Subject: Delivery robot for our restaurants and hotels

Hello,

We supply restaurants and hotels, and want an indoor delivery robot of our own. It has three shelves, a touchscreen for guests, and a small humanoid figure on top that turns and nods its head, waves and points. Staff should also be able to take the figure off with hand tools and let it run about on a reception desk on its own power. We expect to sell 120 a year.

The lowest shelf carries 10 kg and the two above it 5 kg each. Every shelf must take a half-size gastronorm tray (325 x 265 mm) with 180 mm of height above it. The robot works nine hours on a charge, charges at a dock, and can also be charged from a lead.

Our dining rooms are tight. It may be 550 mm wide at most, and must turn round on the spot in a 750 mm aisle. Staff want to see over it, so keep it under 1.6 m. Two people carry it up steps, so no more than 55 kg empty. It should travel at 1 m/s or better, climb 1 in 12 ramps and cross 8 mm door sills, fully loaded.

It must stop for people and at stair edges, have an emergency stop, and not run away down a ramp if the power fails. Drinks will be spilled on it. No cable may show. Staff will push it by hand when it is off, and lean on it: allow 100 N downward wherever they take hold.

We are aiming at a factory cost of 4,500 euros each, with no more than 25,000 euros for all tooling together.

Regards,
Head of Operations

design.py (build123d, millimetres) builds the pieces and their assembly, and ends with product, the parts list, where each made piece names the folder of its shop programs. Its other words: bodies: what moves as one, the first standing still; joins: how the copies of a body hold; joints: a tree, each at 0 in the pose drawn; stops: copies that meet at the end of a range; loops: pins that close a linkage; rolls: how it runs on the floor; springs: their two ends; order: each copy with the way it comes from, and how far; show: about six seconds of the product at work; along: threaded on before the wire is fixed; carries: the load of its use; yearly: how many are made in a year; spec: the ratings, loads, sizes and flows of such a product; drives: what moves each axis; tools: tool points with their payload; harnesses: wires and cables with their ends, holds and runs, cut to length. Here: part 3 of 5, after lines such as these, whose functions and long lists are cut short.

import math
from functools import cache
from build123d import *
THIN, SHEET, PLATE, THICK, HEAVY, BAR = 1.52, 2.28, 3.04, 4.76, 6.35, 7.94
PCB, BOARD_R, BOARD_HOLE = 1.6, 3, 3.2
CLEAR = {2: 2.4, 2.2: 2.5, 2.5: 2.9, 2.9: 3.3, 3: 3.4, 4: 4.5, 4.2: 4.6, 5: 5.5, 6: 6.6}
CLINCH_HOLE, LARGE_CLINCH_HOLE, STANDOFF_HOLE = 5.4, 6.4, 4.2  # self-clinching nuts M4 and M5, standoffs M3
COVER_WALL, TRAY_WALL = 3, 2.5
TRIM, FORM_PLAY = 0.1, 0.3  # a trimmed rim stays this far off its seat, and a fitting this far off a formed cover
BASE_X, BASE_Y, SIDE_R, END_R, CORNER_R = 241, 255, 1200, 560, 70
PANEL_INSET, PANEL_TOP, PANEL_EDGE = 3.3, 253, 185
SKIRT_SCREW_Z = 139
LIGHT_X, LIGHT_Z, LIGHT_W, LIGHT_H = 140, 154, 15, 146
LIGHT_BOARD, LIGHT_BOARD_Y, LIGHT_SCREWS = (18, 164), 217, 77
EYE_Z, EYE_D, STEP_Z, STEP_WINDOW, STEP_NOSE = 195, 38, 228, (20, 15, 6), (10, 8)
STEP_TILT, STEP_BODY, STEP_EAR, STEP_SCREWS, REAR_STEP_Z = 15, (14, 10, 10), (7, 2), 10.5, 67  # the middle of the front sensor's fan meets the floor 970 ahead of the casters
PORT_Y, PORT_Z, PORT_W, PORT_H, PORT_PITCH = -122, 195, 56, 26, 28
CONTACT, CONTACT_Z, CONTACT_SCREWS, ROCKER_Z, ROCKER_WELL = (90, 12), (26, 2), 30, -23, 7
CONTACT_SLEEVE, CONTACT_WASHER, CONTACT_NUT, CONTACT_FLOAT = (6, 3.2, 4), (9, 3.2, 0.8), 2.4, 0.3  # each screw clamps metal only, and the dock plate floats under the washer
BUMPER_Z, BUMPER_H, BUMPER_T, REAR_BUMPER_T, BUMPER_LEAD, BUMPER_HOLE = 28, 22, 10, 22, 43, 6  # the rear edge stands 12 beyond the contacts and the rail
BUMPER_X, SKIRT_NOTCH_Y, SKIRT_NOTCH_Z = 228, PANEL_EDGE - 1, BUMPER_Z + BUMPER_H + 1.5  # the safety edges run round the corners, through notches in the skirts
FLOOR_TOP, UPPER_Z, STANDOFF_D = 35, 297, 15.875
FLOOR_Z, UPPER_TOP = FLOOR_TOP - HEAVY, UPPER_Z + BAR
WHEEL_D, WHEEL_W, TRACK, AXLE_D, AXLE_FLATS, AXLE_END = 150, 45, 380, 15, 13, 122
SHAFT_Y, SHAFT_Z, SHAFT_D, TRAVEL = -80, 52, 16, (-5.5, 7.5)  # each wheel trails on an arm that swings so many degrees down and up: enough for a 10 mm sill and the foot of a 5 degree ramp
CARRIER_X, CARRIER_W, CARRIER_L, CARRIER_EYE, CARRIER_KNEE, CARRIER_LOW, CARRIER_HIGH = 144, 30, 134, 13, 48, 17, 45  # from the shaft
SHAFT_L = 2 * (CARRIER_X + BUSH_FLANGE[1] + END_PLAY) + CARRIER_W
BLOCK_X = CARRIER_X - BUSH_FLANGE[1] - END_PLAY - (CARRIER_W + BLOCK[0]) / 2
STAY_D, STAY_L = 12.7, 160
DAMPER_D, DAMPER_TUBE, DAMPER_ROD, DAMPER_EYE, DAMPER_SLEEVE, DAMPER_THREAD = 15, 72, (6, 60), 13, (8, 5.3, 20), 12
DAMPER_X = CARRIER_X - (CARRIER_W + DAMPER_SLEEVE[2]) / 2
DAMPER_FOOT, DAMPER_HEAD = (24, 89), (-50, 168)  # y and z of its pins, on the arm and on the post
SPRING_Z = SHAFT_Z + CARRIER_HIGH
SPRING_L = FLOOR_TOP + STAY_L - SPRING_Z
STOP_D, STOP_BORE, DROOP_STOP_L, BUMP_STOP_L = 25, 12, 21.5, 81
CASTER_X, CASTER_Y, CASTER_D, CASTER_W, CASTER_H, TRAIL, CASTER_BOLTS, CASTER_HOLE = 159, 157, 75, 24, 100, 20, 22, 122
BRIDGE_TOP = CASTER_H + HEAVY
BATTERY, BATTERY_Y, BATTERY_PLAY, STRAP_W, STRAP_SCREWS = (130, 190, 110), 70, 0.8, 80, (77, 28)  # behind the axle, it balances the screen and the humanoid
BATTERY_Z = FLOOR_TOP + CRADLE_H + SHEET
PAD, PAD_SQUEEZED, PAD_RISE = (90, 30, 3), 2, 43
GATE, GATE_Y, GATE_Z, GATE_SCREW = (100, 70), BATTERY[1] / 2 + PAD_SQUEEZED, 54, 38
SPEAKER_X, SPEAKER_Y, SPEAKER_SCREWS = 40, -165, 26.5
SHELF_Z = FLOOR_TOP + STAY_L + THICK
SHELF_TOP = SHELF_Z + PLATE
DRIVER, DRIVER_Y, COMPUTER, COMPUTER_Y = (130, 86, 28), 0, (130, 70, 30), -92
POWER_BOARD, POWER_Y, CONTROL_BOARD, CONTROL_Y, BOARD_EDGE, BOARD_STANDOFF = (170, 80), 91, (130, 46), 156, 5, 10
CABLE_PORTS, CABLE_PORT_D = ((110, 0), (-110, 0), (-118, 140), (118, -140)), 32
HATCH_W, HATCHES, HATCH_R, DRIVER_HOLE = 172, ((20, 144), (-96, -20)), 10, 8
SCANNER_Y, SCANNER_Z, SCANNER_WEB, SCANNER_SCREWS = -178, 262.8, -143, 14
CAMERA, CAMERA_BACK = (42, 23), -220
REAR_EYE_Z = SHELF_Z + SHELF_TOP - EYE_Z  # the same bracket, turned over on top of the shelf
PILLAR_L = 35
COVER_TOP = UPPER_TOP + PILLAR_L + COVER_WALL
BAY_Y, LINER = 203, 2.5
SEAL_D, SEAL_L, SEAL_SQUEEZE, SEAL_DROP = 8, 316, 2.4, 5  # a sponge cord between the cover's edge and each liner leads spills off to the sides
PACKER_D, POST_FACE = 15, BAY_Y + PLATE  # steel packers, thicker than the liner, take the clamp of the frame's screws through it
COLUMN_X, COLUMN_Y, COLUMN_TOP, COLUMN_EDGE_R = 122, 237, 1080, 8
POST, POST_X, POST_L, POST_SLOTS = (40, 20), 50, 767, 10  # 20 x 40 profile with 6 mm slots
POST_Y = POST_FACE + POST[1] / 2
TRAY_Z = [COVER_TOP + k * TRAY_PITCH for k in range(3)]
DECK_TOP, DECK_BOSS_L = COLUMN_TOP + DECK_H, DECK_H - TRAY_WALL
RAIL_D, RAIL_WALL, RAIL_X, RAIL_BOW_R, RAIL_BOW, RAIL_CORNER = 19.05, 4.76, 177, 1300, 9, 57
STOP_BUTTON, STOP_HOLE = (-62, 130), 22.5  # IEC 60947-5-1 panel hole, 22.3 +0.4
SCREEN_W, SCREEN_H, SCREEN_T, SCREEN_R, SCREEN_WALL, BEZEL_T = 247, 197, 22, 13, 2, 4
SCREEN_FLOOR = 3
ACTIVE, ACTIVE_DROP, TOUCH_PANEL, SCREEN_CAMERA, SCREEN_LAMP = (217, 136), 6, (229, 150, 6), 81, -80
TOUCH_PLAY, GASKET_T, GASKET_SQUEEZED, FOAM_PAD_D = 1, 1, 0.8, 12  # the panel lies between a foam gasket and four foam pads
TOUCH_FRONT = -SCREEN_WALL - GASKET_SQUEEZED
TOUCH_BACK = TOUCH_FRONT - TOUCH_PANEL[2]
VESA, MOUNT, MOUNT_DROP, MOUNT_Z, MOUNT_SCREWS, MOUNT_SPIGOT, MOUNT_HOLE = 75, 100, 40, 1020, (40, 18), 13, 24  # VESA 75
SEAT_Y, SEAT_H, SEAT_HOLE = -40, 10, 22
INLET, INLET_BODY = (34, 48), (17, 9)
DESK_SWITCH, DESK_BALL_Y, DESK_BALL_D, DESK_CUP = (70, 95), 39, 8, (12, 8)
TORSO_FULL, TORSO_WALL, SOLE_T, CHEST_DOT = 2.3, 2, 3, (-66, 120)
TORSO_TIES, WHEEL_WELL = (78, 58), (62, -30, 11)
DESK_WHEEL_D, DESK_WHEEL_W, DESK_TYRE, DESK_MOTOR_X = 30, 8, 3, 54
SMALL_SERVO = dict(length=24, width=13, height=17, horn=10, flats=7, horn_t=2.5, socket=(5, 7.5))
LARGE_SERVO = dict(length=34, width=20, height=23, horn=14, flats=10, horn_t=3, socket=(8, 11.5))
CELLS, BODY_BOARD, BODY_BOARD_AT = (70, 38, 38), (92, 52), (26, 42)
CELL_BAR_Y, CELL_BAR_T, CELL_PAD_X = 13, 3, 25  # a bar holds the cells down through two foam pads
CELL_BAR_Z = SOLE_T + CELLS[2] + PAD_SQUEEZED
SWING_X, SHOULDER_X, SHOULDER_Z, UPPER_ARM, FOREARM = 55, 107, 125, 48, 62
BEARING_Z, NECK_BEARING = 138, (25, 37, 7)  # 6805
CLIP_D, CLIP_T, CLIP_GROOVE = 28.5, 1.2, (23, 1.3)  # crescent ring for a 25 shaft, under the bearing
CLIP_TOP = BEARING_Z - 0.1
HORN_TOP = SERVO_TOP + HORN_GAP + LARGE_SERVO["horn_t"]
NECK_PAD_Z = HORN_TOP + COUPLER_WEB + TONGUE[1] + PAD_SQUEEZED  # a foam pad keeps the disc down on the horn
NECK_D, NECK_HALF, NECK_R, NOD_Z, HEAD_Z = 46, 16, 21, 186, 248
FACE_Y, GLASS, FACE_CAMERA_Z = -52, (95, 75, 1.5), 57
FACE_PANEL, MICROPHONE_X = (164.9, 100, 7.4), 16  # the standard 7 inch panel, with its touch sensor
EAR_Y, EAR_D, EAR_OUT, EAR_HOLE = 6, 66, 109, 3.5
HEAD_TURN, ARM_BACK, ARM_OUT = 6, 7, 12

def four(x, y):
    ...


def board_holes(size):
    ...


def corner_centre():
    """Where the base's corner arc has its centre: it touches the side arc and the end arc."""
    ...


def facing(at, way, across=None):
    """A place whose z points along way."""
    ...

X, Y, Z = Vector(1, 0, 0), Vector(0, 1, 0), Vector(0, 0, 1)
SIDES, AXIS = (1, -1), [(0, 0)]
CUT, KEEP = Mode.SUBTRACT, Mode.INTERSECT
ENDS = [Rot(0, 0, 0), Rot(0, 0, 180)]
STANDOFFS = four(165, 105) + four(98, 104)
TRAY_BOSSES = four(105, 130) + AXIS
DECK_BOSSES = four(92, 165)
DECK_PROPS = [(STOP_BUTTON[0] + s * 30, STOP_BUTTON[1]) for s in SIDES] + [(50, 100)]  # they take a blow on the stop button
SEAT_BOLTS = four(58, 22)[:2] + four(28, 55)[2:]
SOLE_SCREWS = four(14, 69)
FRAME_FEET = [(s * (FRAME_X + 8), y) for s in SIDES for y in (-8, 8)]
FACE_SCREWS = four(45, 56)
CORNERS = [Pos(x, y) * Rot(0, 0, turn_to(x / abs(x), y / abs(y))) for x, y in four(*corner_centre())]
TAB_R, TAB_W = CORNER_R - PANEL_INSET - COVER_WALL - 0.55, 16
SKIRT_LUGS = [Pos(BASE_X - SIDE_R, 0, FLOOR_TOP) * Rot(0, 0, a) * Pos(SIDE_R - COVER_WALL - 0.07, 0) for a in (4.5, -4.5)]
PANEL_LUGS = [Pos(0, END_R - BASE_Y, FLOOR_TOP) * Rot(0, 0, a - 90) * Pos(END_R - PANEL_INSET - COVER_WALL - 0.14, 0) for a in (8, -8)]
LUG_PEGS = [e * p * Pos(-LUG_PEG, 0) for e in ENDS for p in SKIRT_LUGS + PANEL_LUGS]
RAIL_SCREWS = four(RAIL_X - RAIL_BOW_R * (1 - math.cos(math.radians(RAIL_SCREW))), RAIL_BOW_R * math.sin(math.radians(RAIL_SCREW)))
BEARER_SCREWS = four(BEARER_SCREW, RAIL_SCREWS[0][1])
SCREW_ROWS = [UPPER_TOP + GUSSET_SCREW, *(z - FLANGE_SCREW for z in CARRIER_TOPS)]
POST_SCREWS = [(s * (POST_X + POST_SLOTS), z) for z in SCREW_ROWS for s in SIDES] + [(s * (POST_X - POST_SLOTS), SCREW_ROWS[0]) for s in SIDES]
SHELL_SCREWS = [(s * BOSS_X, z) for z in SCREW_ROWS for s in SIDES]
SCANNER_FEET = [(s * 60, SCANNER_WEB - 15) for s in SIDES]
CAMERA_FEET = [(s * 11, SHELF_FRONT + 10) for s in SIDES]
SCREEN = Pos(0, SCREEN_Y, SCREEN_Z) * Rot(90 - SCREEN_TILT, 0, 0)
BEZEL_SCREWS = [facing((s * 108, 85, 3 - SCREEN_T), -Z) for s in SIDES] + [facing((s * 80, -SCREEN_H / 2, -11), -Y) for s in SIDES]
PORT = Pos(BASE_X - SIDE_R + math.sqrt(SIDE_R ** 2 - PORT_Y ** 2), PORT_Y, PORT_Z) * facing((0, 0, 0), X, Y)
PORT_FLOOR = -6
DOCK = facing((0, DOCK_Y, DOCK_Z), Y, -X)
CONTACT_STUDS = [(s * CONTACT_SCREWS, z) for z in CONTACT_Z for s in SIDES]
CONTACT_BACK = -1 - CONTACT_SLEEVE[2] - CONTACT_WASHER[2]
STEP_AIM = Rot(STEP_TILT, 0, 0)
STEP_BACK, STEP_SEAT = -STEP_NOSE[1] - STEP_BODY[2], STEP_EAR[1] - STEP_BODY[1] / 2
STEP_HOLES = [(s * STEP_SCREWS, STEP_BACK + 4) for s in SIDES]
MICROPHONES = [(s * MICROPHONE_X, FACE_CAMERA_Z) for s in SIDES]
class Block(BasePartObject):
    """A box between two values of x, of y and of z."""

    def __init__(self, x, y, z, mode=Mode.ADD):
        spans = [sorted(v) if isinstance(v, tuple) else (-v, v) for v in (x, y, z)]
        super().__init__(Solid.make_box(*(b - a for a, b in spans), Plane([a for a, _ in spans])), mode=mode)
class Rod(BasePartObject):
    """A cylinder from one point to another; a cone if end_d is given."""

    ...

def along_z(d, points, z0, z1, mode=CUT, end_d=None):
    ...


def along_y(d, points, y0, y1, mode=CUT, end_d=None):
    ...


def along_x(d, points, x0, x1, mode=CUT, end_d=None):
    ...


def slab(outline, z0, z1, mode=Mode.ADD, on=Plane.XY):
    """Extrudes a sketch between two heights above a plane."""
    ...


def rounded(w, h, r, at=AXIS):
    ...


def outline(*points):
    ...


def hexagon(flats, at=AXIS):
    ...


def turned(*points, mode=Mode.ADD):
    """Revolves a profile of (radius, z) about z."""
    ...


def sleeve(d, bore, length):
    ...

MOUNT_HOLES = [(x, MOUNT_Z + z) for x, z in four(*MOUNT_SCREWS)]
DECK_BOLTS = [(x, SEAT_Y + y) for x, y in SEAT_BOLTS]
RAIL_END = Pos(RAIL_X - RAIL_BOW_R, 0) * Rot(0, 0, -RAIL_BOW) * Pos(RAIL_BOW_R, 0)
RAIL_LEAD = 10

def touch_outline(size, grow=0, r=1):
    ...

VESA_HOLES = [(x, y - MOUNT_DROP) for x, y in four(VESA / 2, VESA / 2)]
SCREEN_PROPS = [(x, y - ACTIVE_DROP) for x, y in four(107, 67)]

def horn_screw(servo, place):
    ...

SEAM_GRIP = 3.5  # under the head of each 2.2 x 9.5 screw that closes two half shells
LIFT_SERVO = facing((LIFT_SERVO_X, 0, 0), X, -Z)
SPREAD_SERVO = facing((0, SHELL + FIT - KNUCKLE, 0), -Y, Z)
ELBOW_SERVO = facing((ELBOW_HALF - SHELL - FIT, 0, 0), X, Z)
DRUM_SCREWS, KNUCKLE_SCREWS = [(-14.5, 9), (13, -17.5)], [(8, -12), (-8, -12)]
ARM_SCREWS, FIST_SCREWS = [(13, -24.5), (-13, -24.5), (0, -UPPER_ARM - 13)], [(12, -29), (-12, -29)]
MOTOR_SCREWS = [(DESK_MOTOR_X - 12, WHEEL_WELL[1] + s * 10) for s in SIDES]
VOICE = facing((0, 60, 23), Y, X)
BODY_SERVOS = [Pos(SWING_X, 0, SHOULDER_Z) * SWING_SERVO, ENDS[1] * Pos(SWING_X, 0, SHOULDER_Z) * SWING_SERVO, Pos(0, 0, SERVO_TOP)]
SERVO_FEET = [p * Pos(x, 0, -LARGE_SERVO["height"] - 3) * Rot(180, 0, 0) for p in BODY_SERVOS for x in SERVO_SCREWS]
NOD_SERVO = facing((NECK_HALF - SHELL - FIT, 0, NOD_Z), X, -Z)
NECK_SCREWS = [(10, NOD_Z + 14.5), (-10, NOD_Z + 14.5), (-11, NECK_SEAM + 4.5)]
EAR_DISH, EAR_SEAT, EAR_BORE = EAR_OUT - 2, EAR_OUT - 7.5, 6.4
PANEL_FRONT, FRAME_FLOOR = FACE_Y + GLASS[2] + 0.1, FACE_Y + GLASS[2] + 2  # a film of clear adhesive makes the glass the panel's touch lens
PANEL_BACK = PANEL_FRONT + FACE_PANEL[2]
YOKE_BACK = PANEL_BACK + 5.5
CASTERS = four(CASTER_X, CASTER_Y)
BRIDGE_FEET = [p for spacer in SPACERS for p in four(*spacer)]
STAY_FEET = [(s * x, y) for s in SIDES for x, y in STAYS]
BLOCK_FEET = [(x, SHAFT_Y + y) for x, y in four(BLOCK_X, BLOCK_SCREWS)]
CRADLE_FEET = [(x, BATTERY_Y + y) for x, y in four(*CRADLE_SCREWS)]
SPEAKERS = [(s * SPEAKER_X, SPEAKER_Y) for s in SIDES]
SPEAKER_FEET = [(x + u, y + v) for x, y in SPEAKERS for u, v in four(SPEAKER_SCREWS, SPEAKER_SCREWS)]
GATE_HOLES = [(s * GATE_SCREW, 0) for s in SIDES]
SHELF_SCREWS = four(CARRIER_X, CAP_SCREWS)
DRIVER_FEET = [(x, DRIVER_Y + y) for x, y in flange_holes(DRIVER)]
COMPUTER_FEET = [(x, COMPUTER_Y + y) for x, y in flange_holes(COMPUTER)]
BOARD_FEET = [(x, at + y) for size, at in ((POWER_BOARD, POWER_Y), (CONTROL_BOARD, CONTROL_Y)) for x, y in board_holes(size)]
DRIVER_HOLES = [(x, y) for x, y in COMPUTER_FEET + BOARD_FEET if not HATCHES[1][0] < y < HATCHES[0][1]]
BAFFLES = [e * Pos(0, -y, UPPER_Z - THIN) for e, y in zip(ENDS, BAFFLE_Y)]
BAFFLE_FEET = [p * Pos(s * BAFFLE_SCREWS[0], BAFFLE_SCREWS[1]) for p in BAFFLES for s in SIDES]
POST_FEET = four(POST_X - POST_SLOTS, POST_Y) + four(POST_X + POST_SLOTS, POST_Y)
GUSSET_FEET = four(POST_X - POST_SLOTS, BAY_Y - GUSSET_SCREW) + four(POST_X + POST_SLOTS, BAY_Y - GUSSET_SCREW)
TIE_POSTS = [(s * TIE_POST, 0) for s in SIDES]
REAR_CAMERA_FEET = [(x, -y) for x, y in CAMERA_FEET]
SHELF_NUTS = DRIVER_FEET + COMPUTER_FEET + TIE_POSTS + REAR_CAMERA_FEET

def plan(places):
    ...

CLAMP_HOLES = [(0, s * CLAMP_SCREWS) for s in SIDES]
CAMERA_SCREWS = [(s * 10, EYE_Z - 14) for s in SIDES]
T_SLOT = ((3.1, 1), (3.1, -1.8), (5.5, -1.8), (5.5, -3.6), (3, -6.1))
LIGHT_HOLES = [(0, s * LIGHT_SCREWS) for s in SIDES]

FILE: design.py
def make_caster_wheel():
    with BuildPart() as part:
        along_x(CASTER_D, [(TRAIL, CASTER_D / 2)], -CASTER_W / 2, CASTER_W / 2, Mode.ADD)
        fillet(part.edges().filter_by(GeomType.CIRCLE), 6)
        along_x(8.1, [(TRAIL, CASTER_D / 2)], -CASTER_W / 2, CASTER_W / 2)
    return part.part


def safety_edge(depth):
    """A hollow rubber strip that closes a contact when it is pressed. It hangs over the floor plate's edge, and follows its panel round both corners."""
    x, y = corner_centre()
    bow = math.degrees(math.asin(x / (END_R - CORNER_R)))
    corner = math.degrees(math.acos((PANEL_EDGE - y) / (CORNER_R - PANEL_INSET))) - bow
    middle = Axis((0, END_R - BASE_Y, 0), Z)
    with BuildSketch(Plane.YZ) as section:
        with Locations((PANEL_INSET - BASE_Y, BUMPER_Z)):
            strip = Rectangle(depth, BUMPER_H, align=(Align.MAX, Align.MIN))
        fillet(strip.vertices().group_by(Axis.X)[0], 8)
    with BuildPart() as part:
        revolve(section.sketch, middle, bow)
        revolve(section.sketch.rotate(middle, bow), Axis((x, -y, 0), Z), corner)
        mirror(about=Plane.YZ)
        Block(BUMPER_X, 300, (0, SKIRT_NOTCH_Z), KEEP)
        along_y(BUMPER_HOLE - 0.6, [(0, BUMPER_LEAD)], PANEL_INSET - BASE_Y - 1, PANEL_INSET + 5 - BASE_Y, Mode.ADD)
    return part.part


def make_bumper():
    return safety_edge(BUMPER_T)


def make_rear_bumper():
    return safety_edge(REAR_BUMPER_T)


def make_step_sensor():
    """It looks along z."""
    with BuildPart() as part:
        Rod(STEP_NOSE[0], (0, 0, -STEP_NOSE[1]), (0, 0, 0))
        chamfer(part.edges().sort_by(Axis.Z)[-1], 0.5)
        along_z(STEP_NOSE[0] - 3, AXIS, -0.5, 0)
        Block(STEP_BODY[0] / 2, STEP_BODY[1] / 2, (STEP_BACK, -STEP_NOSE[1]))
        Block(STEP_BODY[0] / 2 + STEP_EAR[0], (-STEP_BODY[1] / 2, STEP_SEAT), (STEP_BACK, STEP_BACK + 8))
        along_y(CLEAR[2.2], STEP_HOLES, -STEP_BODY[1] / 2, STEP_SEAT)
    return part.part


def make_battery():
    with BuildPart() as part:
        Block(BATTERY[0] / 2, BATTERY[1] / 2, (0, BATTERY[2]))
        fillet(part.edges(), 5)
    return part.part


def make_speaker():
    with BuildPart() as part:
        slab(rounded(66, 66, 8), 0, 3)
        turned((0, 0), (30, 0), (30, 4), (20, 16), (20, 30), (0, 30))
        along_z(54, AXIS, 0, 10, end_d=18)
        along_z(CLEAR[3], four(SPEAKER_SCREWS, SPEAKER_SCREWS), 0, 3)
    return part.part


def make_laser_scanner():
    with BuildPart() as part:
        slab(rounded(38.6, 38.6, 6), 0, 20)
        along_z(35.3, AXIS, 20, 33, Mode.ADD)
        fillet(part.edges().sort_by(Axis.Z)[-1], 2)
        along_z(3, [(s * SCANNER_SCREWS, 0) for s in SIDES], 0, 6)
        Block(3.95, 1.9, (0, 3.2), CUT)
    return part.part


def make_depth_camera():
    with BuildPart() as part:
        slab(rounded(CAMERA[0], CAMERA[0], 7), 0, CAMERA[1] - 3)
        along_z(34, AXIS, 0, CAMERA[1] + 2, Mode.ADD)
        along_z(9, [(-7, 0), (7, 0)], CAMERA[1] + 1, CAMERA[1] + 2)
        along_z(3, [(x, z - EYE_Z) for x, z in CAMERA_SCREWS], 0, 6)
    return part.part


def make_touch_computer():
    back = TOUCH_BACK
    with BuildPart() as part:
        slab(touch_outline(TOUCH_PANEL), back, TOUCH_FRONT)
        slab(touch_outline(ACTIVE, -TOUCH_PLAY / 2), TOUCH_FRONT, TOUCH_FRONT + 1.7)
        slab(rounded(150, 100, 3, [(0, -ACTIVE_DROP)]), back - 7, back)
        Block(8, (60, SCREEN_CAMERA + 6), (back - 1, back + 1.5))
        Block((SCREEN_LAMP - 5, 0), (SCREEN_CAMERA - 5, SCREEN_CAMERA + 6), (back - 1, back + 1.5))
        along_z(8, [(0, SCREEN_CAMERA)], back, TOUCH_FRONT - 0.2, Mode.ADD)
        along_z(5.2, [(SCREEN_LAMP, SCREEN_CAMERA)], back, TOUCH_FRONT + 1.5, Mode.ADD)
        Block(7.1, (-MOUNT_DROP - 2.45, -MOUNT_DROP + 2.45), (back - 7, back - 2), CUT)
    return part.part


def panel_part(thread, head, depth):
    with BuildPart() as part:
        turned((0, -depth), (thread / 2 - 1.5, -depth), (thread / 2 - 1.5, -9), (thread / 2, -9), (thread / 2, 0), (head / 2, 0), (head / 2, 1.2), (head / 2 - 0.8, 2), (0, 2))
    return part.part


def panel_nut(thread, flats):
    with BuildPart() as part:
        slab(hexagon(flats), 0, 3)
        along_z(thread, AXIS, 0, 3)
    return part.part


def make_stop_switch():
    with BuildPart() as part:
        add(panel_part(22, 36, 22))
        along_z(20, AXIS, 0, 8, Mode.ADD)
        Block(5.1, (-4.5, -12), (-18.45, -13.55), CUT)
    return part.part


def make_stop_knob():
    with BuildPart() as part:
        along_z(32, AXIS, 8, 19, Mode.ADD)
        fillet(part.edges().sort_by(Axis.Z)[-1], 6)
    return part.part


def make_stop_nut():
    return panel_nut(22, 27)


def make_start_button():
    with BuildPart() as part:
        add(panel_part(16, 18, 20))
        along_z(12, AXIS, 0, 3.5, Mode.ADD)
    return part.part


def make_desk_switch():
    return make_start_button()


def make_charging_socket():
    with BuildPart() as part:
        add(panel_part(16, 19, 20))
        along_z(12.5, AXIS, -7, 2)
        along_z(2.4, [(3, 0), (-3, 0)], -7, -1, Mode.ADD)
    return part.part


def make_port_nut():
    return panel_nut(16, 19)


def make_main_switch():
    with BuildPart() as part:
        Block(10.5, 7.5, (0, 2))
        Block(9.5, 6.35, (-11, 0))
        slab(outline((-8.3, 2), (8.3, 2), (8.3, 5.1), (-8.3, 3.1)), -5, 5, on=Plane.XZ)
        for s in SIDES:
            Block((s * 3.1, s * 3.9), 2.4, (-17.1, -11))
    return part.part


def make_rail_plug():
    with BuildPart() as part:
        along_z(RAIL_D, AXIS, 0, 4, Mode.ADD)
        fillet(part.edges().sort_by(Axis.Z)[-1], 3)
        along_z(RAIL_D - 2 * RAIL_WALL + 0.45, AXIS, -9, 0, Mode.ADD)
    return part.part


def make_cover_seal():
    with BuildPart() as part:
        Rod(SEAL_D, (-SEAL_L / 2, 0, 0), (SEAL_L / 2, 0, 0))
    return part.part


def make_plate_plug():
    with BuildPart() as part:
        Rod(DRIVER_HOLE + 0.6, (0, 0, -6), (0, 0, 0))
    return part.part


def make_grommet():
    r = CABLE_PORT_D / 2
    with BuildPart() as part:
        turned((r - 3, -2), (r + 2.5, -2), (r + 2.5, 0), (r, 0), (r, PLATE), (r + 2.5, PLATE), (r + 2.5, PLATE + 2), (r - 3, PLATE + 2))
        fillet(part.edges().group_by(Axis.Z)[0] + part.edges().group_by(Axis.Z)[-1], 1.5)
    return part.part


def make_pillar():
    with BuildPart() as part:
        slab(hexagon(8), 0, PILLAR_L)
        along_z(4, AXIS, -6, 0, Mode.ADD)
        along_z(4, AXIS, PILLAR_L - 10, PILLAR_L)
    return part.part


def make_slot_nut():
    side = ((2.9, -0.6), (2.9, -1.8), (5.2, -1.8), (5.2, -3.5), (3.5, -5.2))
    with BuildPart() as part:
        slab(outline(*side, *[(-x, z) for x, z in side[::-1]]), -11, 5, on=Plane.XZ)
        with Locations((0, 7, T_SLOT[-1][1] + 1.5)):
            Sphere(1.5)  # a sprung ball bears on the slot's floor, so that the nut stays where it is pushed
        along_z(5, AXIS, -6, 0)
    return part.part

def make_face_computer():
    with BuildPart() as part:
        Block(FACE_PANEL[0] / 2, (PANEL_FRONT, PANEL_BACK), FACE_PANEL[1] / 2)
        slab(rounded(72, 66, 3, [(0, 10)]), -PANEL_BACK - 9, -PANEL_BACK, on=Plane.XZ)
        Block(22, (PANEL_BACK - 1, PANEL_BACK + 1), (40, FACE_CAMERA_Z + 6))
        along_y(8, [(0, FACE_CAMERA_Z)], FRAME_FLOOR + 0.2, PANEL_BACK, Mode.ADD)
        along_y(5, MICROPHONES, FRAME_FLOOR, PANEL_BACK, Mode.ADD)
        Block(5.45, (PANEL_BACK + 5.8, PANEL_BACK + 9), 1.9, CUT)
    return part.part


def make_body_battery():
    with BuildPart() as part:
        slab(rounded(CELLS[1], CELLS[2], 4, [(0, CELLS[2] / 2)]), -CELLS[0] / 2, CELLS[0] / 2, on=Plane.YZ)
    return part.part


def make_voice_speaker():
    with BuildPart() as part:
        turned((0, -2), (15, 0), (18, 0), (18, -5), (10, -5), (10, -8), (0, -8))
    return part.part


def make_power_inlet():
    with BuildPart() as part:
        slab(rounded(*INLET_BODY, 0.5), -1, 9)
        slab(rounded(INLET_BODY[0] + 3, INLET_BODY[1] + 3, 1), SOLE_T, SOLE_T + 1.5)
        Block(6.35, 3.05, (-1, 4.2), CUT)
    return part.part


def make_desk_caster():
    with BuildPart() as part:
        along_z(DESK_CUP[0], AXIS, -2, DESK_CUP[1] - 2, Mode.ADD)
        chamfer(part.edges().filter_by(GeomType.CIRCLE), 0.5)
        Sphere(DESK_BALL_D / 2 + 0.05, mode=CUT)
    return part.part


def make_desk_caster_ball():
    with BuildPart() as part:
        Sphere(DESK_BALL_D / 2)
    return part.part


def make_desk_motor():
    with BuildPart() as part:
        Block(6, 5, (-24, 0))
        along_z(4, AXIS, 0, 0.7, Mode.ADD)
        along_z(3.06, AXIS, -5, 1)
    return part.part


def make_desk_motor_shaft():
    with BuildPart() as part:
        along_z(3, AXIS, -4.9, 11, Mode.ADD)
        Block(2, (1, 2), (2, 11), CUT)
    return part.part


def make_neck_clip():
    with BuildPart() as part:
        add(sleeve(CLIP_D, CLIP_GROOVE[0], CLIP_T))
        Block(CLIP_D, (-CLIP_D, -4), (0, CLIP_T), CUT)
    return part.part


def make_neck_bearing_inner():
    return sleeve(28.8, NECK_BEARING[0], NECK_BEARING[2])


def make_neck_bearing_outer():
    return sleeve(NECK_BEARING[1], 29.2, NECK_BEARING[2])


# Standard parts: thread, head diameter, head height, key
HEADS = {"ISO4762 M4": (4, 7, 4, 3), "ISO4762 M5": (5, 8.5, 5, 4), "ISO4762 M6": (6, 10, 6, 5), "ISO10642 M3": (3, 6.72, 1.86, 2),
         "ISO7380 M3": (3, 5.7, 1.65, 2), "ISO7380 M4": (4, 7.6, 2.2, 2.5), "ISO7380 M5": (5, 9.5, 2.75, 3), "ISO7380 M6": (6, 10.5, 3.3, 4),
         "ISO7045 M2": (2, 4, 1.6, 0), "TAPPING 2.2": (2.2, 4.2, 1.8, 0), "TAPPING 2.9": (2.9, 5.5, 2.4, 0), "TAPPING 4.2": (4.2, 8, 3.5, 0)}


def make_screw(size):
    kind, length = size.split("x")
    (d, head, high, key), length = HEADS[kind], float(length)
    r, h = d / 2, head / 2
    tip = [(0, -length), (0.1 * d, -length), (r, 0.8 * d - length)] if "TAPPING" in kind else [(0, -length), (0.38 * d, -length), (r, 0.12 * d - length)]
    crown = {"ISO4762": [(r, 0), (h, 0), (h, 0.9 * high), (0.9 * h, high), (0, high)], "ISO10642": [(r, -high), (h, 0), (0, 0)],
             "ISO7380": [(r, 0), (h, 0), (h, 0.15 * high), (0.8 * h, 0.62 * high), (0.45 * h, high), (0, high)]}.get(kind.split()[0], [(r, 0), (h, 0), (h, 0.55 * high), (0.66 * h, high), (0, high)])
    top = crown[-1][1]
    with BuildPart() as part:
        turned(*tip, *crown)
        if key:
            slab(hexagon(key), top - 0.6 * high, top, CUT)
        else:
            with PolarLocations(0, 2, angular_range=180):
                Block(0.55 * h, 0.13 * h, (0.45 * high, top), CUT)
    return part.part


def clinch(thread, shank, body):
    with BuildPart() as part:
        turned((thread / 2, -0.9), (shank / 2, -0.9), (shank / 2, 0), (body / 2, 0), (body / 2, 2), (thread / 2, 2))
    return part.part


def make_clinch_nut():
    return clinch(4, CLINCH_HOLE, 7.9)


def make_large_clinch_nut():
    return clinch(5, LARGE_CLINCH_HOLE, 8.7)


def make_board_standoff():
    return sleeve(STANDOFF_HOLE, 3, BOARD_STANDOFF)


def make_insert():
    with BuildPart() as part:
        turned((2, -8), (2.5, -8), (2.5, 0), (2, 0))
    return part.part


def make_set_screw():
    with BuildPart() as part:
        turned((0, -6), (1.75, -6), (2.5, -5.25), (2.5, 0), (0, 0))
        slab(hexagon(2.5), -3, 0, CUT)
    return part.part


def make_contact_nut():
    with BuildPart() as part:
        slab(hexagon(5.5), 0, CONTACT_NUT)
        along_z(3, AXIS, 0, CONTACT_NUT)
    return part.part


def make_contact_sleeve():
    return sleeve(*CONTACT_SLEEVE)


def make_contact_washer():
    return sleeve(*CONTACT_WASHER)


# Where each copy goes, in the order of assembly

AT, BODIES, JOINS, SCREWS = {}, {"chassis": []}, [], {}


def point(place, *at):
    return [round(v, 3) for v in (place * Pos(*at)).position]


def way(place, direction):
    return [round(v, 5) for v in (place * Pos(*direction)).position - place.position]


def copies(piece, places, body="chassis"):
    names = []
    for place in places if isinstance(places, list) else [places]:
        AT.setdefault(piece, []).append(place)
        names.append(f"{piece}-{len(AT[piece])}")
    BODIES.setdefault(body, []).extend(names)
    return names


def last(piece):
    return f"{piece}-{len(AT[piece])}"


def step(names, comes=None, travel=40):
    return {"put": names, **({"from": list(comes), "travel": travel} if comes is not None else {})}


def put(piece, places, comes=None, travel=40, body="chassis", join=None):
    """One step of the order. join: how its copies are joined, and to which piece."""
    names = copies(piece, places, body)
    if join:
        JOINS.extend([name, last(join[1]), join[0]] for name in names)
    return [step(names, comes, travel)]


def put_each(piece, places, travel, body="chassis", join=None):
    """Copies that each come along their own z."""
    ways = {}
    for place in places:
        ways.setdefault(tuple(way(place, Z)), []).append(place)
    return [s for comes, some in ways.items() for s in put(piece, some, comes, travel, body, join)]


def screws(size, places, body="chassis", travel=None):
    kind, thread = size.split()
    piece = {"ISO4762": "Cap", "ISO7380": "Button", "ISO7045": "Pan", "ISO10642": "Countersunk", "TAPPING": "Tapping"}[kind] + " screw " + thread
    SCREWS[piece] = size
    return put_each(piece, places, travel or float(thread.split("x")[1]) + 2, body)


def unit(place, comes, travel, *parts):
    """The parts of one bought unit, each with its body."""
    return [step([name for piece, body in parts for name in copies(piece, place, body)], comes, travel)]


def group(name, steps, comes, travel):
    return [{"group": name, "steps": steps}, step(["@" + name], comes, travel)]


def above(points, z, on=Pos()):
    return [on * Pos(x, y, z) for x, y in points]


def below(points, z, on=Pos()):
    return [on * Pos(x, y, z) * Rot(180, 0, 0) for x, y in points]


def behind(points, y, on=Pos()):
    return [on * facing((x, y, z), Y, X) for x, z in points]


HANDS = ("left", "right")
CASTER_NAMES = ("rear left", "rear right", "front right", "front left")
DAMPERS = [facing((s * DAMPER_X, *DAMPER_HEAD), Vector(0, *DAMPER_FOOT) - Vector(0, *DAMPER_HEAD), X) for s in SIDES]
CRADLE = Pos(0, BATTERY_Y)
GATES = [CRADLE * e * Pos(0, -GATE_Y, GATE_Z) * Rot(90, 0, 0) for e in ENDS]
POWER_AT, CONTROL_AT = (Pos(0, y, SHELF_Z + BOARD_STANDOFF) for y in (POWER_Y, CONTROL_Y))
LIGHTS = [Pos(0, 0, LIGHT_Z) * Rot(0, a, 0) * Pos(0, 0, -LIGHT_Z) for a in (0, 180)]
LIGHT_BOARDS = [facing((s * LIGHT_X, PCB - LIGHT_BOARD_Y, LIGHT_Z), -Y, X) for s in SIDES]
PORT_PARTS = [PORT * Pos(s * PORT_PITCH / 2, 0, PORT_FLOOR) for s in (-1, 1)]
STOP_AT = Pos(*STOP_BUTTON, DECK_TOP)
HUMANOID = Pos(0, SEAT_Y, DECK_TOP + SEAT_H)
NECK = HUMANOID * Rot(0, 0, HEAD_TURN)
HEAD = NECK * Pos(0, 0, HEAD_Z)
DRUMS = [HUMANOID * e * Pos(SWING_X, 0, SHOULDER_Z) for e in ENDS]
KNUCKLES = [HUMANOID * Pos(s * SHOULDER_X, 0, SHOULDER_Z) * Rot(ARM_BACK, 0, 0) for s in SIDES]
UPPER_ARMS = [k * Rot(0, -s * ARM_OUT, 0) for k, s in zip(KNUCKLES, SIDES)]
ELBOWS = [u * Pos(0, 0, -UPPER_ARM) for u in UPPER_ARMS]
DESK_MOTORS = [HUMANOID * facing((s * DESK_MOTOR_X, *WHEEL_WELL[1:]), X * s, Y) for s in SIDES]
BODY_BOARD_PLACE = HUMANOID * facing((0, *BODY_BOARD_AT), Y, -X)
DESK_SWITCH_AT = HUMANOID * facing((0, *DESK_SWITCH), Y, X)
STEP_HOLDERS = [e * facing((0, PANEL_INSET - BASE_Y, z), -Y, X) for e, z in zip(ENDS, (STEP_Z, REAR_STEP_Z))]
CAMERAS = [Pos(), Pos(0, 0, SHELF_Z + SHELF_TOP) * Rot(180, 0, 0)]


def gate(name, place):
    steps = put("Battery gate", place) + put("Battery pad", place * Pos(0, PAD_RISE, -PAD[2]), way(place, -Z), join=("glue", "Battery gate"))
    return group(f"{name} gate", steps, way(place, Z), 20) + screws("ISO7380 M4x8", above(GATE_HOLES, PLATE, place))


def turned_over(x, y, z, t, across, along=1):
    """The place of a plate that is turned over for each direction that is negative."""
    return Pos(x, y, z + t / 2) * Rot(180 * (along < 0), 180 * (across < 0), 0) * Pos(0, 0, -t / 2)


def trailing_arms():
    """Blocks and arms go on the shaft first, so that it lines the blocks up before they are screwed down."""
    steps = put("Pivot shaft", facing((-SHAFT_L / 2, SHAFT_Y, SHAFT_Z), X))
    for hand, s in zip(HANDS, SIDES):
        at, body, end = Pos(s * CARRIER_X, SHAFT_Y, SHAFT_Z), f"{hand} carrier", facing((s * SHAFT_L / 2, SHAFT_Y, SHAFT_Z), X * s)
        steps += put("Pivot block", Pos(s * BLOCK_X, SHAFT_Y, FLOOR_TOP), X * s, 60) + put("Set screw", Pos(s * BLOCK_X, SHAFT_Y, SHAFT_Z + SHAFT_D / 2 + 6), Z, 10)
        carrier = put("Wheel carrier", at, body=body) + put_each("Pivot bush", [at * facing((u * CARRIER_W / 2, 0, 0), X * u) for u in SIDES], 15, body, ("press", "Wheel carrier"))
        carrier += put("Spring seat", Pos(s * CARRIER_X, 0, SPRING_Z), Z, body=body) + screws("ISO7380 M4x16", [Pos(s * CARRIER_X, 0, SPRING_Z + BAR)], body)
        steps += group(f"{hand} trailing arm", carrier, X * s, 40) + put("Pivot washer", end, X * s, 10) + screws("ISO7380 M6x16", [end * Pos(0, 0, 2)])
    return group("trailing arms", steps, Z, STAY_L + 10) + screws("ISO7380 M6x16", below(BLOCK_FEET, FLOOR_Z))


def damper(hand, s, place):
    """Each eye turns on a steel sleeve that its screw clamps."""
    head, foot = (facing((s * (DAMPER_X - u * DAMPER_SLEEVE[2] / 2), *pin), X * s * u) for pin, u in zip((DAMPER_HEAD, DAMPER_FOOT), SIDES))
    steps = unit(place, None, 0, ("Damper tube", f"{hand} damper"), ("Damper rod", f"{hand} damper rod"))
    steps = group(f"{hand} damper", steps + put("Damper sleeve", head, X, 25) + put("Damper sleeve", foot, X, 25, f"{hand} carrier"), Z, 120)
    return steps + screws("ISO7380 M5x30", above(AXIS, DAMPER_SLEEVE[2], head)) + screws("ISO7380 M5x30", above(AXIS, DAMPER_SLEEVE[2], foot), f"{hand} carrier")


def running_gear():
    steps = put("Floor plate", Pos(0, 0, FLOOR_Z)) + screws("ISO4762 M5x6", LUG_PEGS)
    steps += put("Spring stay", above(STAY_FEET[::2], FLOOR_TOP), Z) + put("Damper post", above(STAY_FEET[1::2], FLOOR_TOP), Z) + screws("ISO7380 M6x20", below(STAY_FEET, FLOOR_Z))
    steps += put("Droop stop", above(STAY_FEET[::2], FLOOR_TOP), Z, STAY_L) + trailing_arms()
    steps += put("Bump stop", above(STAY_FEET[::2], FLOOR_TOP + STAY_L - BUMP_STOP_L), Z, BUMP_STOP_L + 5)
    for k, (hand, s) in enumerate(zip(HANDS, SIDES)):
        at, body, cap_z, clamp_z = Pos(s * CARRIER_X, 0, 0), f"{hand} carrier", FLOOR_TOP + STAY_L, (WHEEL_D - AXLE_FLATS) / 2 - BAR
        JOINS.extend([f"{stop}-{k + 1}", f"Spring stay-{k + 1}", "press"] for stop in ("Droop stop", "Bump stop"))
        steps += damper(hand, s, DAMPERS[k])
        cap = put("Spring cap", turned_over(0, 0, cap_z, THICK, s)) + put("Spring seat", at * Pos(0, 0, cap_z - BAR), -Z) + screws("ISO7380 M4x12", below(AXIS, cap_z - BAR, at))
        steps += put("Spring", at * Pos(0, 0, SPRING_Z), Z, SPRING_L) + group(f"{hand} spring cap", cap, Z, 40) + screws("ISO7380 M6x16", above(STAY_FEET[2 * k:2 * k + 2], SHELF_Z))
        steps += unit(facing((0, 0, WHEEL_D / 2), X * s, Z), -Z, 140, ("Hub stator", body), ("Hub rotor", f"{hand} wheel"), ("Tyre", f"{hand} wheel"))
        steps += put("Axle clamp", at * Pos(0, 0, clamp_z), -Z, 70, body) + screws("ISO4762 M6x20", below(CLAMP_HOLES, clamp_z, at), body)
    steps += put("Speaker", above(SPEAKERS, FLOOR_TOP), Z, 50) + screws("ISO7380 M3x6", above(SPEAKER_FEET, FLOOR_TOP + 3))
    nuts = below(four(*STRAP_SCREWS), BATTERY_Z - SHEET, CRADLE) + above(CRADLE_FEET, FLOOR_TOP + SHEET) + [p for g in GATES for p in below(GATE_HOLES, -SHEET, g)]
    steps += group("cradle", put("Battery cradle", CRADLE * Pos(0, 0, BATTERY_Z - SHEET)) + put_each("Clinch nut", nuts, 6, join=("press", "Battery cradle")), Z, 170)
    steps += screws("ISO7380 M4x12", below(CRADLE_FEET, FLOOR_Z)) + gate("front", GATES[0])
    steps += put("Battery strap", CRADLE * Pos(0, 0, BATTERY_Z + BATTERY[2] + BATTERY_PLAY), Z, 170) + screws("ISO7380 M4x8", above(four(*STRAP_SCREWS), BATTERY_Z + THIN, CRADLE))
    for k, (name, (x, y)) in enumerate(zip(CASTER_NAMES, CASTERS)):
        at = Pos(x, y, 0)
        bridge = put("Caster bridge", turned_over(x, y, CASTER_H, HEAVY, x, y)) + put("Standoff", above(STANDOFFS[k::4], BRIDGE_TOP), Z) + screws("ISO7380 M6x20", below(STANDOFFS[k::4], CASTER_H))
        bridge += unit(at, -Z, 60, ("Caster plate", "chassis"), ("Caster fork", f"{name} fork"), ("Caster wheel", f"{name} caster wheel"))
        bridge += screws("ISO7380 M5x8", below(four(CASTER_BOLTS, CASTER_BOLTS), CASTER_H - 2.5, at), travel=CASTER_H + 10)
        steps += put("Bridge spacer", above(BRIDGE_FEET[k::4], FLOOR_TOP), Z, 120) + group(f"{name} caster", bridge, Z, 170) + screws("ISO4762 M6x80", above(BRIDGE_FEET[k::4], BRIDGE_TOP))
    return steps


def camera(name, place):
    steps = put("Camera bracket", place * Pos(0, 0, SHELF_Z - SHEET)) + put("Depth camera", place * facing((0, CAMERA_BACK, EYE_Z), -Y, X), way(place, -Y))
    return group(f"{name} camera", steps + screws("ISO7380 M3x6", behind(CAMERA_SCREWS, CAMERA_BACK + SHEET, place)), way(place, -Z), 40)


def electronics():
    steps = put("Electronics shelf", Pos(0, 0, SHELF_Z))
    nuts = below(SHELF_NUTS, SHELF_Z) + [c * facing((TAB_R - PLATE, 0, SKIRT_SCREW_Z), -X) for c in CORNERS]
    steps += put_each("Clinch nut", nuts, 6, join=("press", "Electronics shelf"))
    steps += put("Board standoff", above(BOARD_FEET, SHELF_Z), -Z, 12, join=("press", "Electronics shelf"))
    steps += put("Grommet", above(CABLE_PORTS, SHELF_Z), Z, 10, join=("snap", "Electronics shelf"))
    steps += put("Motor driver", Pos(0, DRIVER_Y, SHELF_TOP), Z) + put("Computer", Pos(0, COMPUTER_Y, SHELF_TOP), Z)
    steps += screws("ISO7380 M4x8", above(DRIVER_FEET + COMPUTER_FEET, SHELF_TOP + 2)) + put("Pillar", above(TIE_POSTS, SHELF_TOP), Z, 50)
    steps += group("scanner", put("Scanner bracket", Pos(0, 0, SCANNER_Z - SHEET))
                   + put_each("Clinch nut", above(SCANNER_FEET + CAMERA_FEET, SHELF_TOP + SHEET), 6, join=("press", "Scanner bracket"))
                   + put("Laser scanner", Pos(0, SCANNER_Y, SCANNER_Z), Z) + screws("ISO7380 M3x6", below([(s * SCANNER_SCREWS, SCANNER_Y) for s in SIDES], SCANNER_Z - SHEET)), Z, 40)
    steps += camera("front", CAMERAS[0]) + screws("ISO7380 M4x8", below(SCANNER_FEET, SHELF_Z)) + screws("ISO7380 M4x12", below(CAMERA_FEET, SHELF_Z - SHEET))
    steps += camera("rear", CAMERAS[1]) + screws("ISO7380 M4x8", above(REAR_CAMERA_FEET, SHELF_TOP + SHEET))
    steps += put("Power board", POWER_AT, Z) + put("Control board", CONTROL_AT, Z) + screws("ISO7380 M3x6", above(BOARD_FEET, SHELF_Z + BOARD_STANDOFF + PCB))
    steps = group("shelf", steps, Z, 180) + screws("ISO7380 M4x8", above(SHELF_SCREWS, SHELF_TOP))
    return steps + put("Battery", CRADLE * Pos(0, 0, BATTERY_Z), Y, 290) + gate("rear", GATES[1])


def base_covers():
    """Each cover snaps on at its foot; the four corner screws hold them all, and are reached with the robot standing."""
    def lugs(places, panel):
        steps = []
        for place in places:
            steps += put("Panel lug", place, way(place, -X), join=("glue", panel))
            peg = min(range(len(LUG_PEGS)), key=lambda k: (LUG_PEGS[k].position - place.position).length)
            JOINS.append([last("Panel lug"), f"Cap screw M5x6-{peg + 1}", "snap"])
        return steps

    def end_cover(panel, bumper, k, eye_z):
        end, sensor = ENDS[k], STEP_HOLDERS[k] * STEP_AIM
        out = way(end, -Y)
        steps = put(panel, end) + lugs([end * p for p in PANEL_LUGS], panel) + put("Sensor holder", STEP_HOLDERS[k], way(end, Y), 20, join=("glue", panel))
        steps += put("Step sensor", sensor, way(sensor, -Z), 20) + screws("TAPPING 2.2x9.5", [sensor * facing((x, -STEP_BODY[1] / 2, z), -Y) for x, z in STEP_HOLES])
        return steps + put("Camera bezel", end * Pos(0, 0, eye_z - EYE_Z), out, join=("glue", panel)) + put(bumper, end, out, 80, join=("glue", panel))

    front = end_cover("Front panel", "Bumper", 0, EYE_Z)
    front += put("Light diffuser", LIGHTS, Y, 60, join=("glue", "Front panel")) + put("Light board", LIGHT_BOARDS, Y)
    front += screws("TAPPING 2.9x9.5", [p for board in LIGHT_BOARDS for p in below(LIGHT_HOLES, 0, board)])
    rear = end_cover("Rear panel", "Rear bumper", 1, REAR_EYE_Z) + put("Dock plate", DOCK, Y, join=("glue", "Rear panel"))
    rear += put("Dock contact", above([(0, z) for z in CONTACT_Z], -1, DOCK), Y) + screws("ISO10642 M3x16", above(CONTACT_STUDS, PLATE - 1.04, DOCK))
    rear += put_each("Contact sleeve", below(CONTACT_STUDS, -1, DOCK), 16) + put_each("Contact washer", below(CONTACT_STUDS, -1 - CONTACT_SLEEVE[2], DOCK), 12)
    rear += put_each("Contact nut", below(CONTACT_STUDS, CONTACT_BACK, DOCK), 12)
    rear += put("Main switch", DOCK * Pos(0, ROCKER_Z, -ROCKER_WELL), Y, join=("press", "Dock plate"))  # it snaps in by two barbs that aren't drawn
    rear += put_each("Contact nut", below(CONTACT_STUDS[::2], CONTACT_BACK - CONTACT_NUT - 0.8, DOCK), 10)  # on the ring terminals
    left = put("Left skirt", Pos()) + lugs(SKIRT_LUGS, "Left skirt") + put("Port plate", PORT, X, join=("glue", "Left skirt"))
    left += put("Charging socket", PORT_PARTS[0], X) + put("Start button", PORT_PARTS[1], X) + put_each("Port nut", [below(AXIS, -2.4, p)[0] for p in PORT_PARTS], 25)
    right = put("Right skirt", ENDS[1]) + lugs([ENDS[1] * p for p in SKIRT_LUGS], "Right skirt")
    steps = group("front panel", front, -Y, 90) + group("rear panel", rear, Y, 90) + group("left skirt", left, X, 90) + group("right skirt", right, -X, 90)
    return steps + screws("ISO7380 M4x12", [c * facing((CORNER_R + FORM_PLAY, 0, SKIRT_SCREW_Z), X) for c in CORNERS])


def tower():
    frame = put("Upper plate", Pos(0, 0, UPPER_Z))
    for k, place in enumerate(BAFFLES):
        frame += group(f"baffle {k + 1}", put("Vent baffle", place) + put_each("Clinch nut", [p * Rot(180, 0, 0) for p in BAFFLE_FEET[2 * k:2 * k + 2]], 6, join=("press", "Vent baffle")), -Z, 20)
    frame += screws("ISO7380 M4x12", above(plan(BAFFLE_FEET), UPPER_TOP))
    frame += put("Hatch kerb", Pos(0, 0, UPPER_TOP), Z, join=("glue", "Upper plate"))
    frame += put("Plate plug", above([(x, y) for x, y in DRIVER_HOLES if y > 0], UPPER_TOP), Z, 10, join=("press", "Upper plate"))  # the two holes outside the kerb
    frame += put("Post", above(four(POST_X, POST_Y), UPPER_TOP), Z) + screws("ISO7380 M5x20", below(POST_FEET, UPPER_Z))
    steps = group("tower frame", frame, Z, 60) + screws("ISO7380 M6x20", above(STANDOFFS, UPPER_TOP)) + put("Pillar", above(TRAY_BOSSES, UPPER_TOP), Z, 10)
    for z in SCREW_ROWS:
        steps += put("Slot nut", [p for e in ENDS for p in behind([s for s in POST_SCREWS if s[1] == z], -POST_FACE, e)], Z, COLUMN_TOP - z)
    for z in (MOUNT_Z - MOUNT_SCREWS[1], MOUNT_Z + MOUNT_SCREWS[1]):
        steps += put("Slot nut", behind([s for s in MOUNT_HOLES if s[1] == z], POST_Y + POST[1] / 2, ENDS[1]), Z, COLUMN_TOP - z)
    low = lambda points, is_low=True: [p for p in points if (p[1] == SCREW_ROWS[0]) == is_low]
    for column, end in zip(("Front column", "Rear column"), ENDS):
        lining = end * Plane.XZ.offset(BAY_Y).location
        steps += group(f"{column.lower()} liner", put("Column liner", lining) + put("Post packer", above(POST_SCREWS, 0, lining), way(end, -Y), 10, join=("glue", "Column liner")), way(end, Y), 30)
        steps += put("Post gusset", above([(s * POST_X, -BAY_Y) for s in SIDES], UPPER_TOP, end), way(end, Y), 20) + screws("ISO7380 M5x10", behind(low(POST_SCREWS), SHEET - BAY_Y, end))
        bosses = [end * facing((x, -BAY_Y - LINER, z), -Y, X * x) for x, z in SHELL_SCREWS]
        steps += group(column.lower(), put(column, end) + put("Column boss", bosses, way(end, Y), join=("glue", column)), way(end, -Y), 60)
        steps += screws("TAPPING 4.2x13", behind(low(SHELL_SCREWS), -BAY_Y, end))
    steps += screws("ISO7380 M5x10", above(GUSSET_FEET, UPPER_TOP + SHEET))
    for k, z in enumerate(TRAY_Z[1:]):
        tray = put("Tray carrier", Pos(0, 0, z - SHEET)) + put("Tray boss", above(TRAY_BOSSES, z), Z)
        JOINS.extend([boss, f"Tray-{k + 1}", "glue"] for boss in tray[-1]["put"])  # the carrier holds the bosses in place while the cement sets
        steps += group(f"tray {k + 2}", tray + screws("TAPPING 4.2x13", below(TRAY_BOSSES, z - SHEET)) + put("Tray", Pos(0, 0, z), Z), X, 320)
    rail, bearer_z = Pos(0, 0, COLUMN_TOP - SHEET + RAIL_D / 2), COLUMN_TOP - SHEET - BAR
    plug = RAIL_END * facing((0, -RAIL_LEAD, 0), -Y)
    steps += group("deck carrier", put("Deck carrier", Pos(0, 0, COLUMN_TOP - SHEET)) + put("Large clinch nut", above(BEARER_SCREWS, COLUMN_TOP), Z, 6, join=("press", "Deck carrier"))
                   + put("Rail bearer", above([(0, y) for _, y in BEARER_SCREWS[::2]], bearer_z), -Z) + screws("ISO7380 M5x16", below(BEARER_SCREWS, bearer_z)), Z, 40)
    for end in ENDS:
        steps += screws("ISO7380 M5x10", behind(low(POST_SCREWS, False), SHEET - BAY_Y, end)) + screws("TAPPING 4.2x16", behind(low(SHELL_SCREWS, False), SHEET - BAY_Y, end), travel=80)
    steps += put("Rail", rail, Z) + screws("ISO7380 M4x16", below(RAIL_SCREWS, bearer_z))
    steps += put_each("Rail plug", [rail * plug, rail * Rot(0, 180, 0) * plug], 15, join=("press", "Rail"))
    steps += [{"put": copies("Base cover", Pos()), "path": [[0, 0, 90], [420, 0, 0]]}] + screws("ISO4762 M4x10", above(TRAY_BOSSES, COVER_TOP))
    steps += put("Cover seal", [e * Pos(0, BAY_Y + SEAL_SQUEEZE - SEAL_D / 2, COVER_TOP - SEAL_DROP) for e in ENDS], Z, 20, join=("glue", "Base cover"))
    steps += group("tray 1", put("Tray", Pos(0, 0, COVER_TOP)) + put("Tray socket", above(TRAY_BOSSES, COVER_TOP), -Z, join=("glue", "Tray")), Z, 40)
    JOINS.append([last("Tray"), "Base cover-1", "rests"])
    deck = put("Deck", Pos(0, 0, COLUMN_TOP)) + put("Stop switch", STOP_AT, Z)
    deck[-1]["put"] += copies("Stop knob", STOP_AT)
    deck += put_each("Stop nut", below(AXIS, -TRAY_WALL, STOP_AT), 30)
    deck += put("Deck boss", above(DECK_BOSSES, COLUMN_TOP), -Z, join=("glue", "Deck")) + put("Seat spacer", above(DECK_BOLTS, COLUMN_TOP), -Z, join=("glue", "Deck"))
    deck += put("Deck prop", above(DECK_PROPS, COLUMN_TOP), -Z, join=("glue", "Deck"))
    return steps + group("deck", deck, Z, 45) + screws("TAPPING 4.2x13", below(DECK_BOSSES, COLUMN_TOP - SHEET))


def touchscreen():
    out = way(SCREEN, Z)
    steps = group("screen mount", put("Screen mount", Pos()) + put_each("Insert", above(VESA_HOLES, -SCREEN_T, SCREEN), 10, join=("press", "Screen mount")), -Y, 30)  # knurled and melted in
    steps += screws("ISO7380 M5x10", behind(MOUNT_HOLES, POST_Y + POST[1] / 2 + 5.2, ENDS[1]))
    steps += put("Screen back", SCREEN, out) + screws("ISO7380 M4x10", above(VESA_HOLES, SCREEN_FLOOR - SCREEN_T, SCREEN))
    steps += put("Foam pad", above(SCREEN_PROPS, TOUCH_BACK - PAD_SQUEEZED, SCREEN), out, join=("glue", "Screen back"))
    front = put("Screen bezel", SCREEN) + put("Screen gasket", SCREEN * Pos(0, 0, -SCREEN_WALL - GASKET_T), way(SCREEN, -Z), join=("glue", "Screen bezel"))
    front += put("Touch computer", SCREEN, way(SCREEN, -Z), join=("glue", "Screen gasket"))
    return steps + group("screen front", front, out, 40) + screws("TAPPING 2.9x9.5", [SCREEN * p for p in BEZEL_SCREWS])


def servo(kind, case, horn, comes, on, moves):
    """A servo's case on one body, and its horn keyed into the link that it moves."""
    return [step(copies(kind, case, on) + copies(kind + " horn", horn, moves), comes, 30)]

def arm(k):
    hand, s, drum, knuckle, upper, elbow = HANDS[k], SIDES[k], DRUMS[k], KNUCKLES[k], UPPER_ARMS[k], ELBOWS[k]
    swings, lifts, spreads, bends = (f"{hand} {link}" for link in ("drum", "shoulder", "upper arm", "forearm"))
    shell = hand.capitalize() + " knuckle"
    steps = put(shell + " front", knuckle, body=lifts)
    steps += servo("Arm servo", drum * LIFT_SERVO, drum * Rot(s * ARM_BACK, 0, 0) * LIFT_SERVO, way(drum, -X), swings, lifts)
    steps += servo("Arm servo", knuckle * SPREAD_SERVO, upper * SPREAD_SERVO, way(knuckle, Y), lifts, spreads)
    steps += put(shell + " back", knuckle, way(knuckle, Y), body=lifts) + screws("TAPPING 2.2x9.5", behind(KNUCKLE_SCREWS, SEAM_GRIP, knuckle), lifts)
    steps += put("Drum front", drum, way(drum, -Y), body=swings) + put("Drum back", drum, way(drum, Y), body=swings) + screws("TAPPING 2.2x9.5", behind(DRUM_SCREWS, SEAM_GRIP, drum), swings)
    steps += put("Upper arm front", upper, way(upper, -Y), body=spreads) + screws("ISO7045 M2x6", [horn_screw(SMALL_SERVO, upper * SPREAD_SERVO)], spreads)
    steps += servo("Arm servo", elbow * ELBOW_SERVO, elbow * ELBOW_SERVO, way(upper, Y), spreads, bends)
    steps += put("Upper arm back", upper, way(upper, Y), body=spreads) + screws("TAPPING 2.2x9.5", behind(ARM_SCREWS, SEAM_GRIP, upper), spreads)
    steps += put("Forearm drive half", elbow, way(elbow, X), body=bends) + screws("ISO7045 M2x6", [horn_screw(SMALL_SERVO, elbow * ELBOW_SERVO)], bends)
    steps += put("Forearm idler half", elbow, way(elbow, -X), body=bends) + screws("TAPPING 2.2x9.5", [elbow * facing((-SEAM_GRIP, y, z), -X) for y, z in FIST_SCREWS], bends)
    return group(f"{hand} arm", steps, Z, 60)


def humanoid():
    frame = put("Body frame", HUMANOID)
    frame += put("Foam pad", above([(s * CELL_PAD_X, CELL_BAR_Y) for s in SIDES], CELL_BAR_Z - PAD[2], HUMANOID), -Z, 10, join=("glue", "Body frame"))
    for k, hand in enumerate(HANDS):
        frame += servo("Body servo", HUMANOID * BODY_SERVOS[k], HUMANOID * BODY_SERVOS[k], Z, "chassis", f"{hand} drum")
    frame += servo("Body servo", HUMANOID * BODY_SERVOS[2], NECK * BODY_SERVOS[2], Z, "chassis", "neck")
    frame[-1] = {"put": frame[-1]["put"], "path": [[0, 0, 5], [0, 60, 0]]}
    frame += screws("ISO7045 M2x6", [HUMANOID * p for p in SERVO_FEET])
    frame += unit(HUMANOID * Pos(0, 0, BEARING_Z), Z, 12, ("Neck bearing outer", "chassis"), ("Neck bearing inner", "neck"))
    JOINS.append(["Neck bearing outer-1", "Body frame-1", "glue"])
    steps = put("Sole", HUMANOID) + put_each("Insert", below(SEAT_BOLTS, 0, HUMANOID), 10, join=("press", "Sole"))  # knurled and melted in
    for hand, s, motor in zip(HANDS, SIDES, DESK_MOTORS):
        wheel, hub = f"{hand} desk wheel", motor * Pos(0, 0, WHEEL_WELL[0] - DESK_MOTOR_X)
        steps += group(f"{hand} desk drive", unit(motor, None, 0, ("Desk motor", "chassis"), ("Desk motor shaft", wheel))
                       + put("Desk wheel", hub, X * s, 12, wheel, ("glue", "Desk motor shaft")) + put("Desk tyre", hub, X * s, 12, wheel), Z, 30)
        steps += put("Motor cap", HUMANOID * Pos(s * MOTOR_SCREWS[0][0], WHEEL_WELL[1], WHEEL_WELL[2] + 5), Z)
        steps += screws("TAPPING 2.2x9.5", above([(s * x, y) for x, y in MOTOR_SCREWS], WHEEL_WELL[2] + 7.5, HUMANOID))
    steps += unit(HUMANOID * Pos(0, DESK_BALL_Y), -Z, 12, ("Desk caster", "chassis"), ("Desk caster ball", "desk ball"))
    JOINS.append(["Desk caster-1", "Sole-1", "glue"])
    steps += put("Power inlet", HUMANOID * Pos(*INLET), Z, join=("glue", "Sole")) + put("Body battery", HUMANOID * Pos(0, 0, SOLE_T), Z)
    steps += group("body frame", frame, Z, 50) + screws("TAPPING 2.9x9.5", below(FRAME_FEET, 0, HUMANOID))
    steps += put("Body board", BODY_BOARD_PLACE, Y, 10) + screws("TAPPING 2.9x9.5", above(board_holes(BODY_BOARD), PCB, BODY_BOARD_PLACE))
    steps += put("Voice speaker", HUMANOID * VOICE, Z, join=("glue", "Sole"))
    steps += put("Neck coupler", NECK * Pos(0, 0, HORN_TOP), Z, 55, "neck")
    steps += group("neck stem", put("Neck", NECK, body="neck") + put("Foam pad", NECK * Pos(0, 0, NECK_PAD_Z - PAD[2]), -Z, 10, "neck", ("glue", "Neck")), Z, 55)
    steps += put("Neck clip", NECK * Pos(0, 0, CLIP_TOP - CLIP_T), way(NECK, Y), 40, "neck", ("snap", "Neck"))
    steps += servo("Body servo", NECK * NOD_SERVO, NECK * NOD_SERVO, way(NECK, Y), "neck", "head")
    steps += put("Neck cover", NECK, way(NECK, Y), body="neck") + screws("TAPPING 2.2x9.5", behind(NECK_SCREWS, SEAM_GRIP, NECK), "neck")
    steps += arm(0) + arm(1)
    shell = put("Back shell", HUMANOID) + put("Desk switch", DESK_SWITCH_AT, Y) + put_each("Port nut", below(AXIS, -TORSO_WALL, DESK_SWITCH_AT), 25)
    steps += put("Chest shell", HUMANOID, -Y, 100) + group("back shell", shell, Y, 100)
    steps += screws("TAPPING 2.9x9.5", behind([(s * TORSO_TIES[0], TORSO_TIES[1]) for s in SIDES], 2.5, HUMANOID) + below(SOLE_SCREWS, 0, HUMANOID))
    right, back = way(HEAD, X), way(HEAD, Y)
    left, front = way(HEAD, -X), way(HEAD, -Y)
    steps += put("Drive yoke", HEAD, right, 10, "head") + screws("ISO7045 M2x6", [horn_screw(LARGE_SERVO, NECK * NOD_SERVO)], "head") + put("Idler yoke", HEAD, left, 10, "head")
    steps += group("face", put("Face frame", HEAD, body="head") + put("Face glass", HEAD * Plane.XZ.offset(-FACE_Y - GLASS[2]).location, front, 10, "head", ("glue", "Face frame"))
                   + put("Face computer", HEAD, back, 30, "head", ("glue", "Face glass")), front, 40)
    steps += screws("TAPPING 2.9x9.5", behind(FACE_SCREWS, YOKE_BACK, HEAD), "head") + put("Head shell", HEAD, back, 130, "head")
    for ear, comes in ((HEAD, right), (HEAD * Rot(0, 180, 0), left)):
        steps += put("Ear", ear, comes, 20, "head") + screws("TAPPING 2.9x13", [ear * facing((EAR_SEAT, EAR_Y, 0), X)], "head")
        steps += put("Ear plug", ear * facing((EAR_DISH, EAR_Y, 0), X), comes, 10, "head", ("press", "Ear"))
    return put("Seat", Pos(0, SEAT_Y, DECK_TOP), Z) + group("humanoid", steps, Z, 45) + screws("ISO4762 M4x50", below(DECK_BOLTS, COLUMN_TOP - SHEET))


ORDER = running_gear() + electronics() + base_covers() + tower() + touchscreen() + humanoid()

# Axes and drives
# It runs forward at 1.0 m/s and backs at 0.3 m/s, on slopes to 5 degrees. The driver ramps each start at 0.2 m/s2, and each stop from backing at 1 m/s2.
# Without power the wheels brake on a resistor, so that it can be pushed slowly and can't run away; it is parked on slopes under 2% only.

JOINTS, DRIVES, STOPS, SPRINGS, LOOPS = [], [], [], [], []
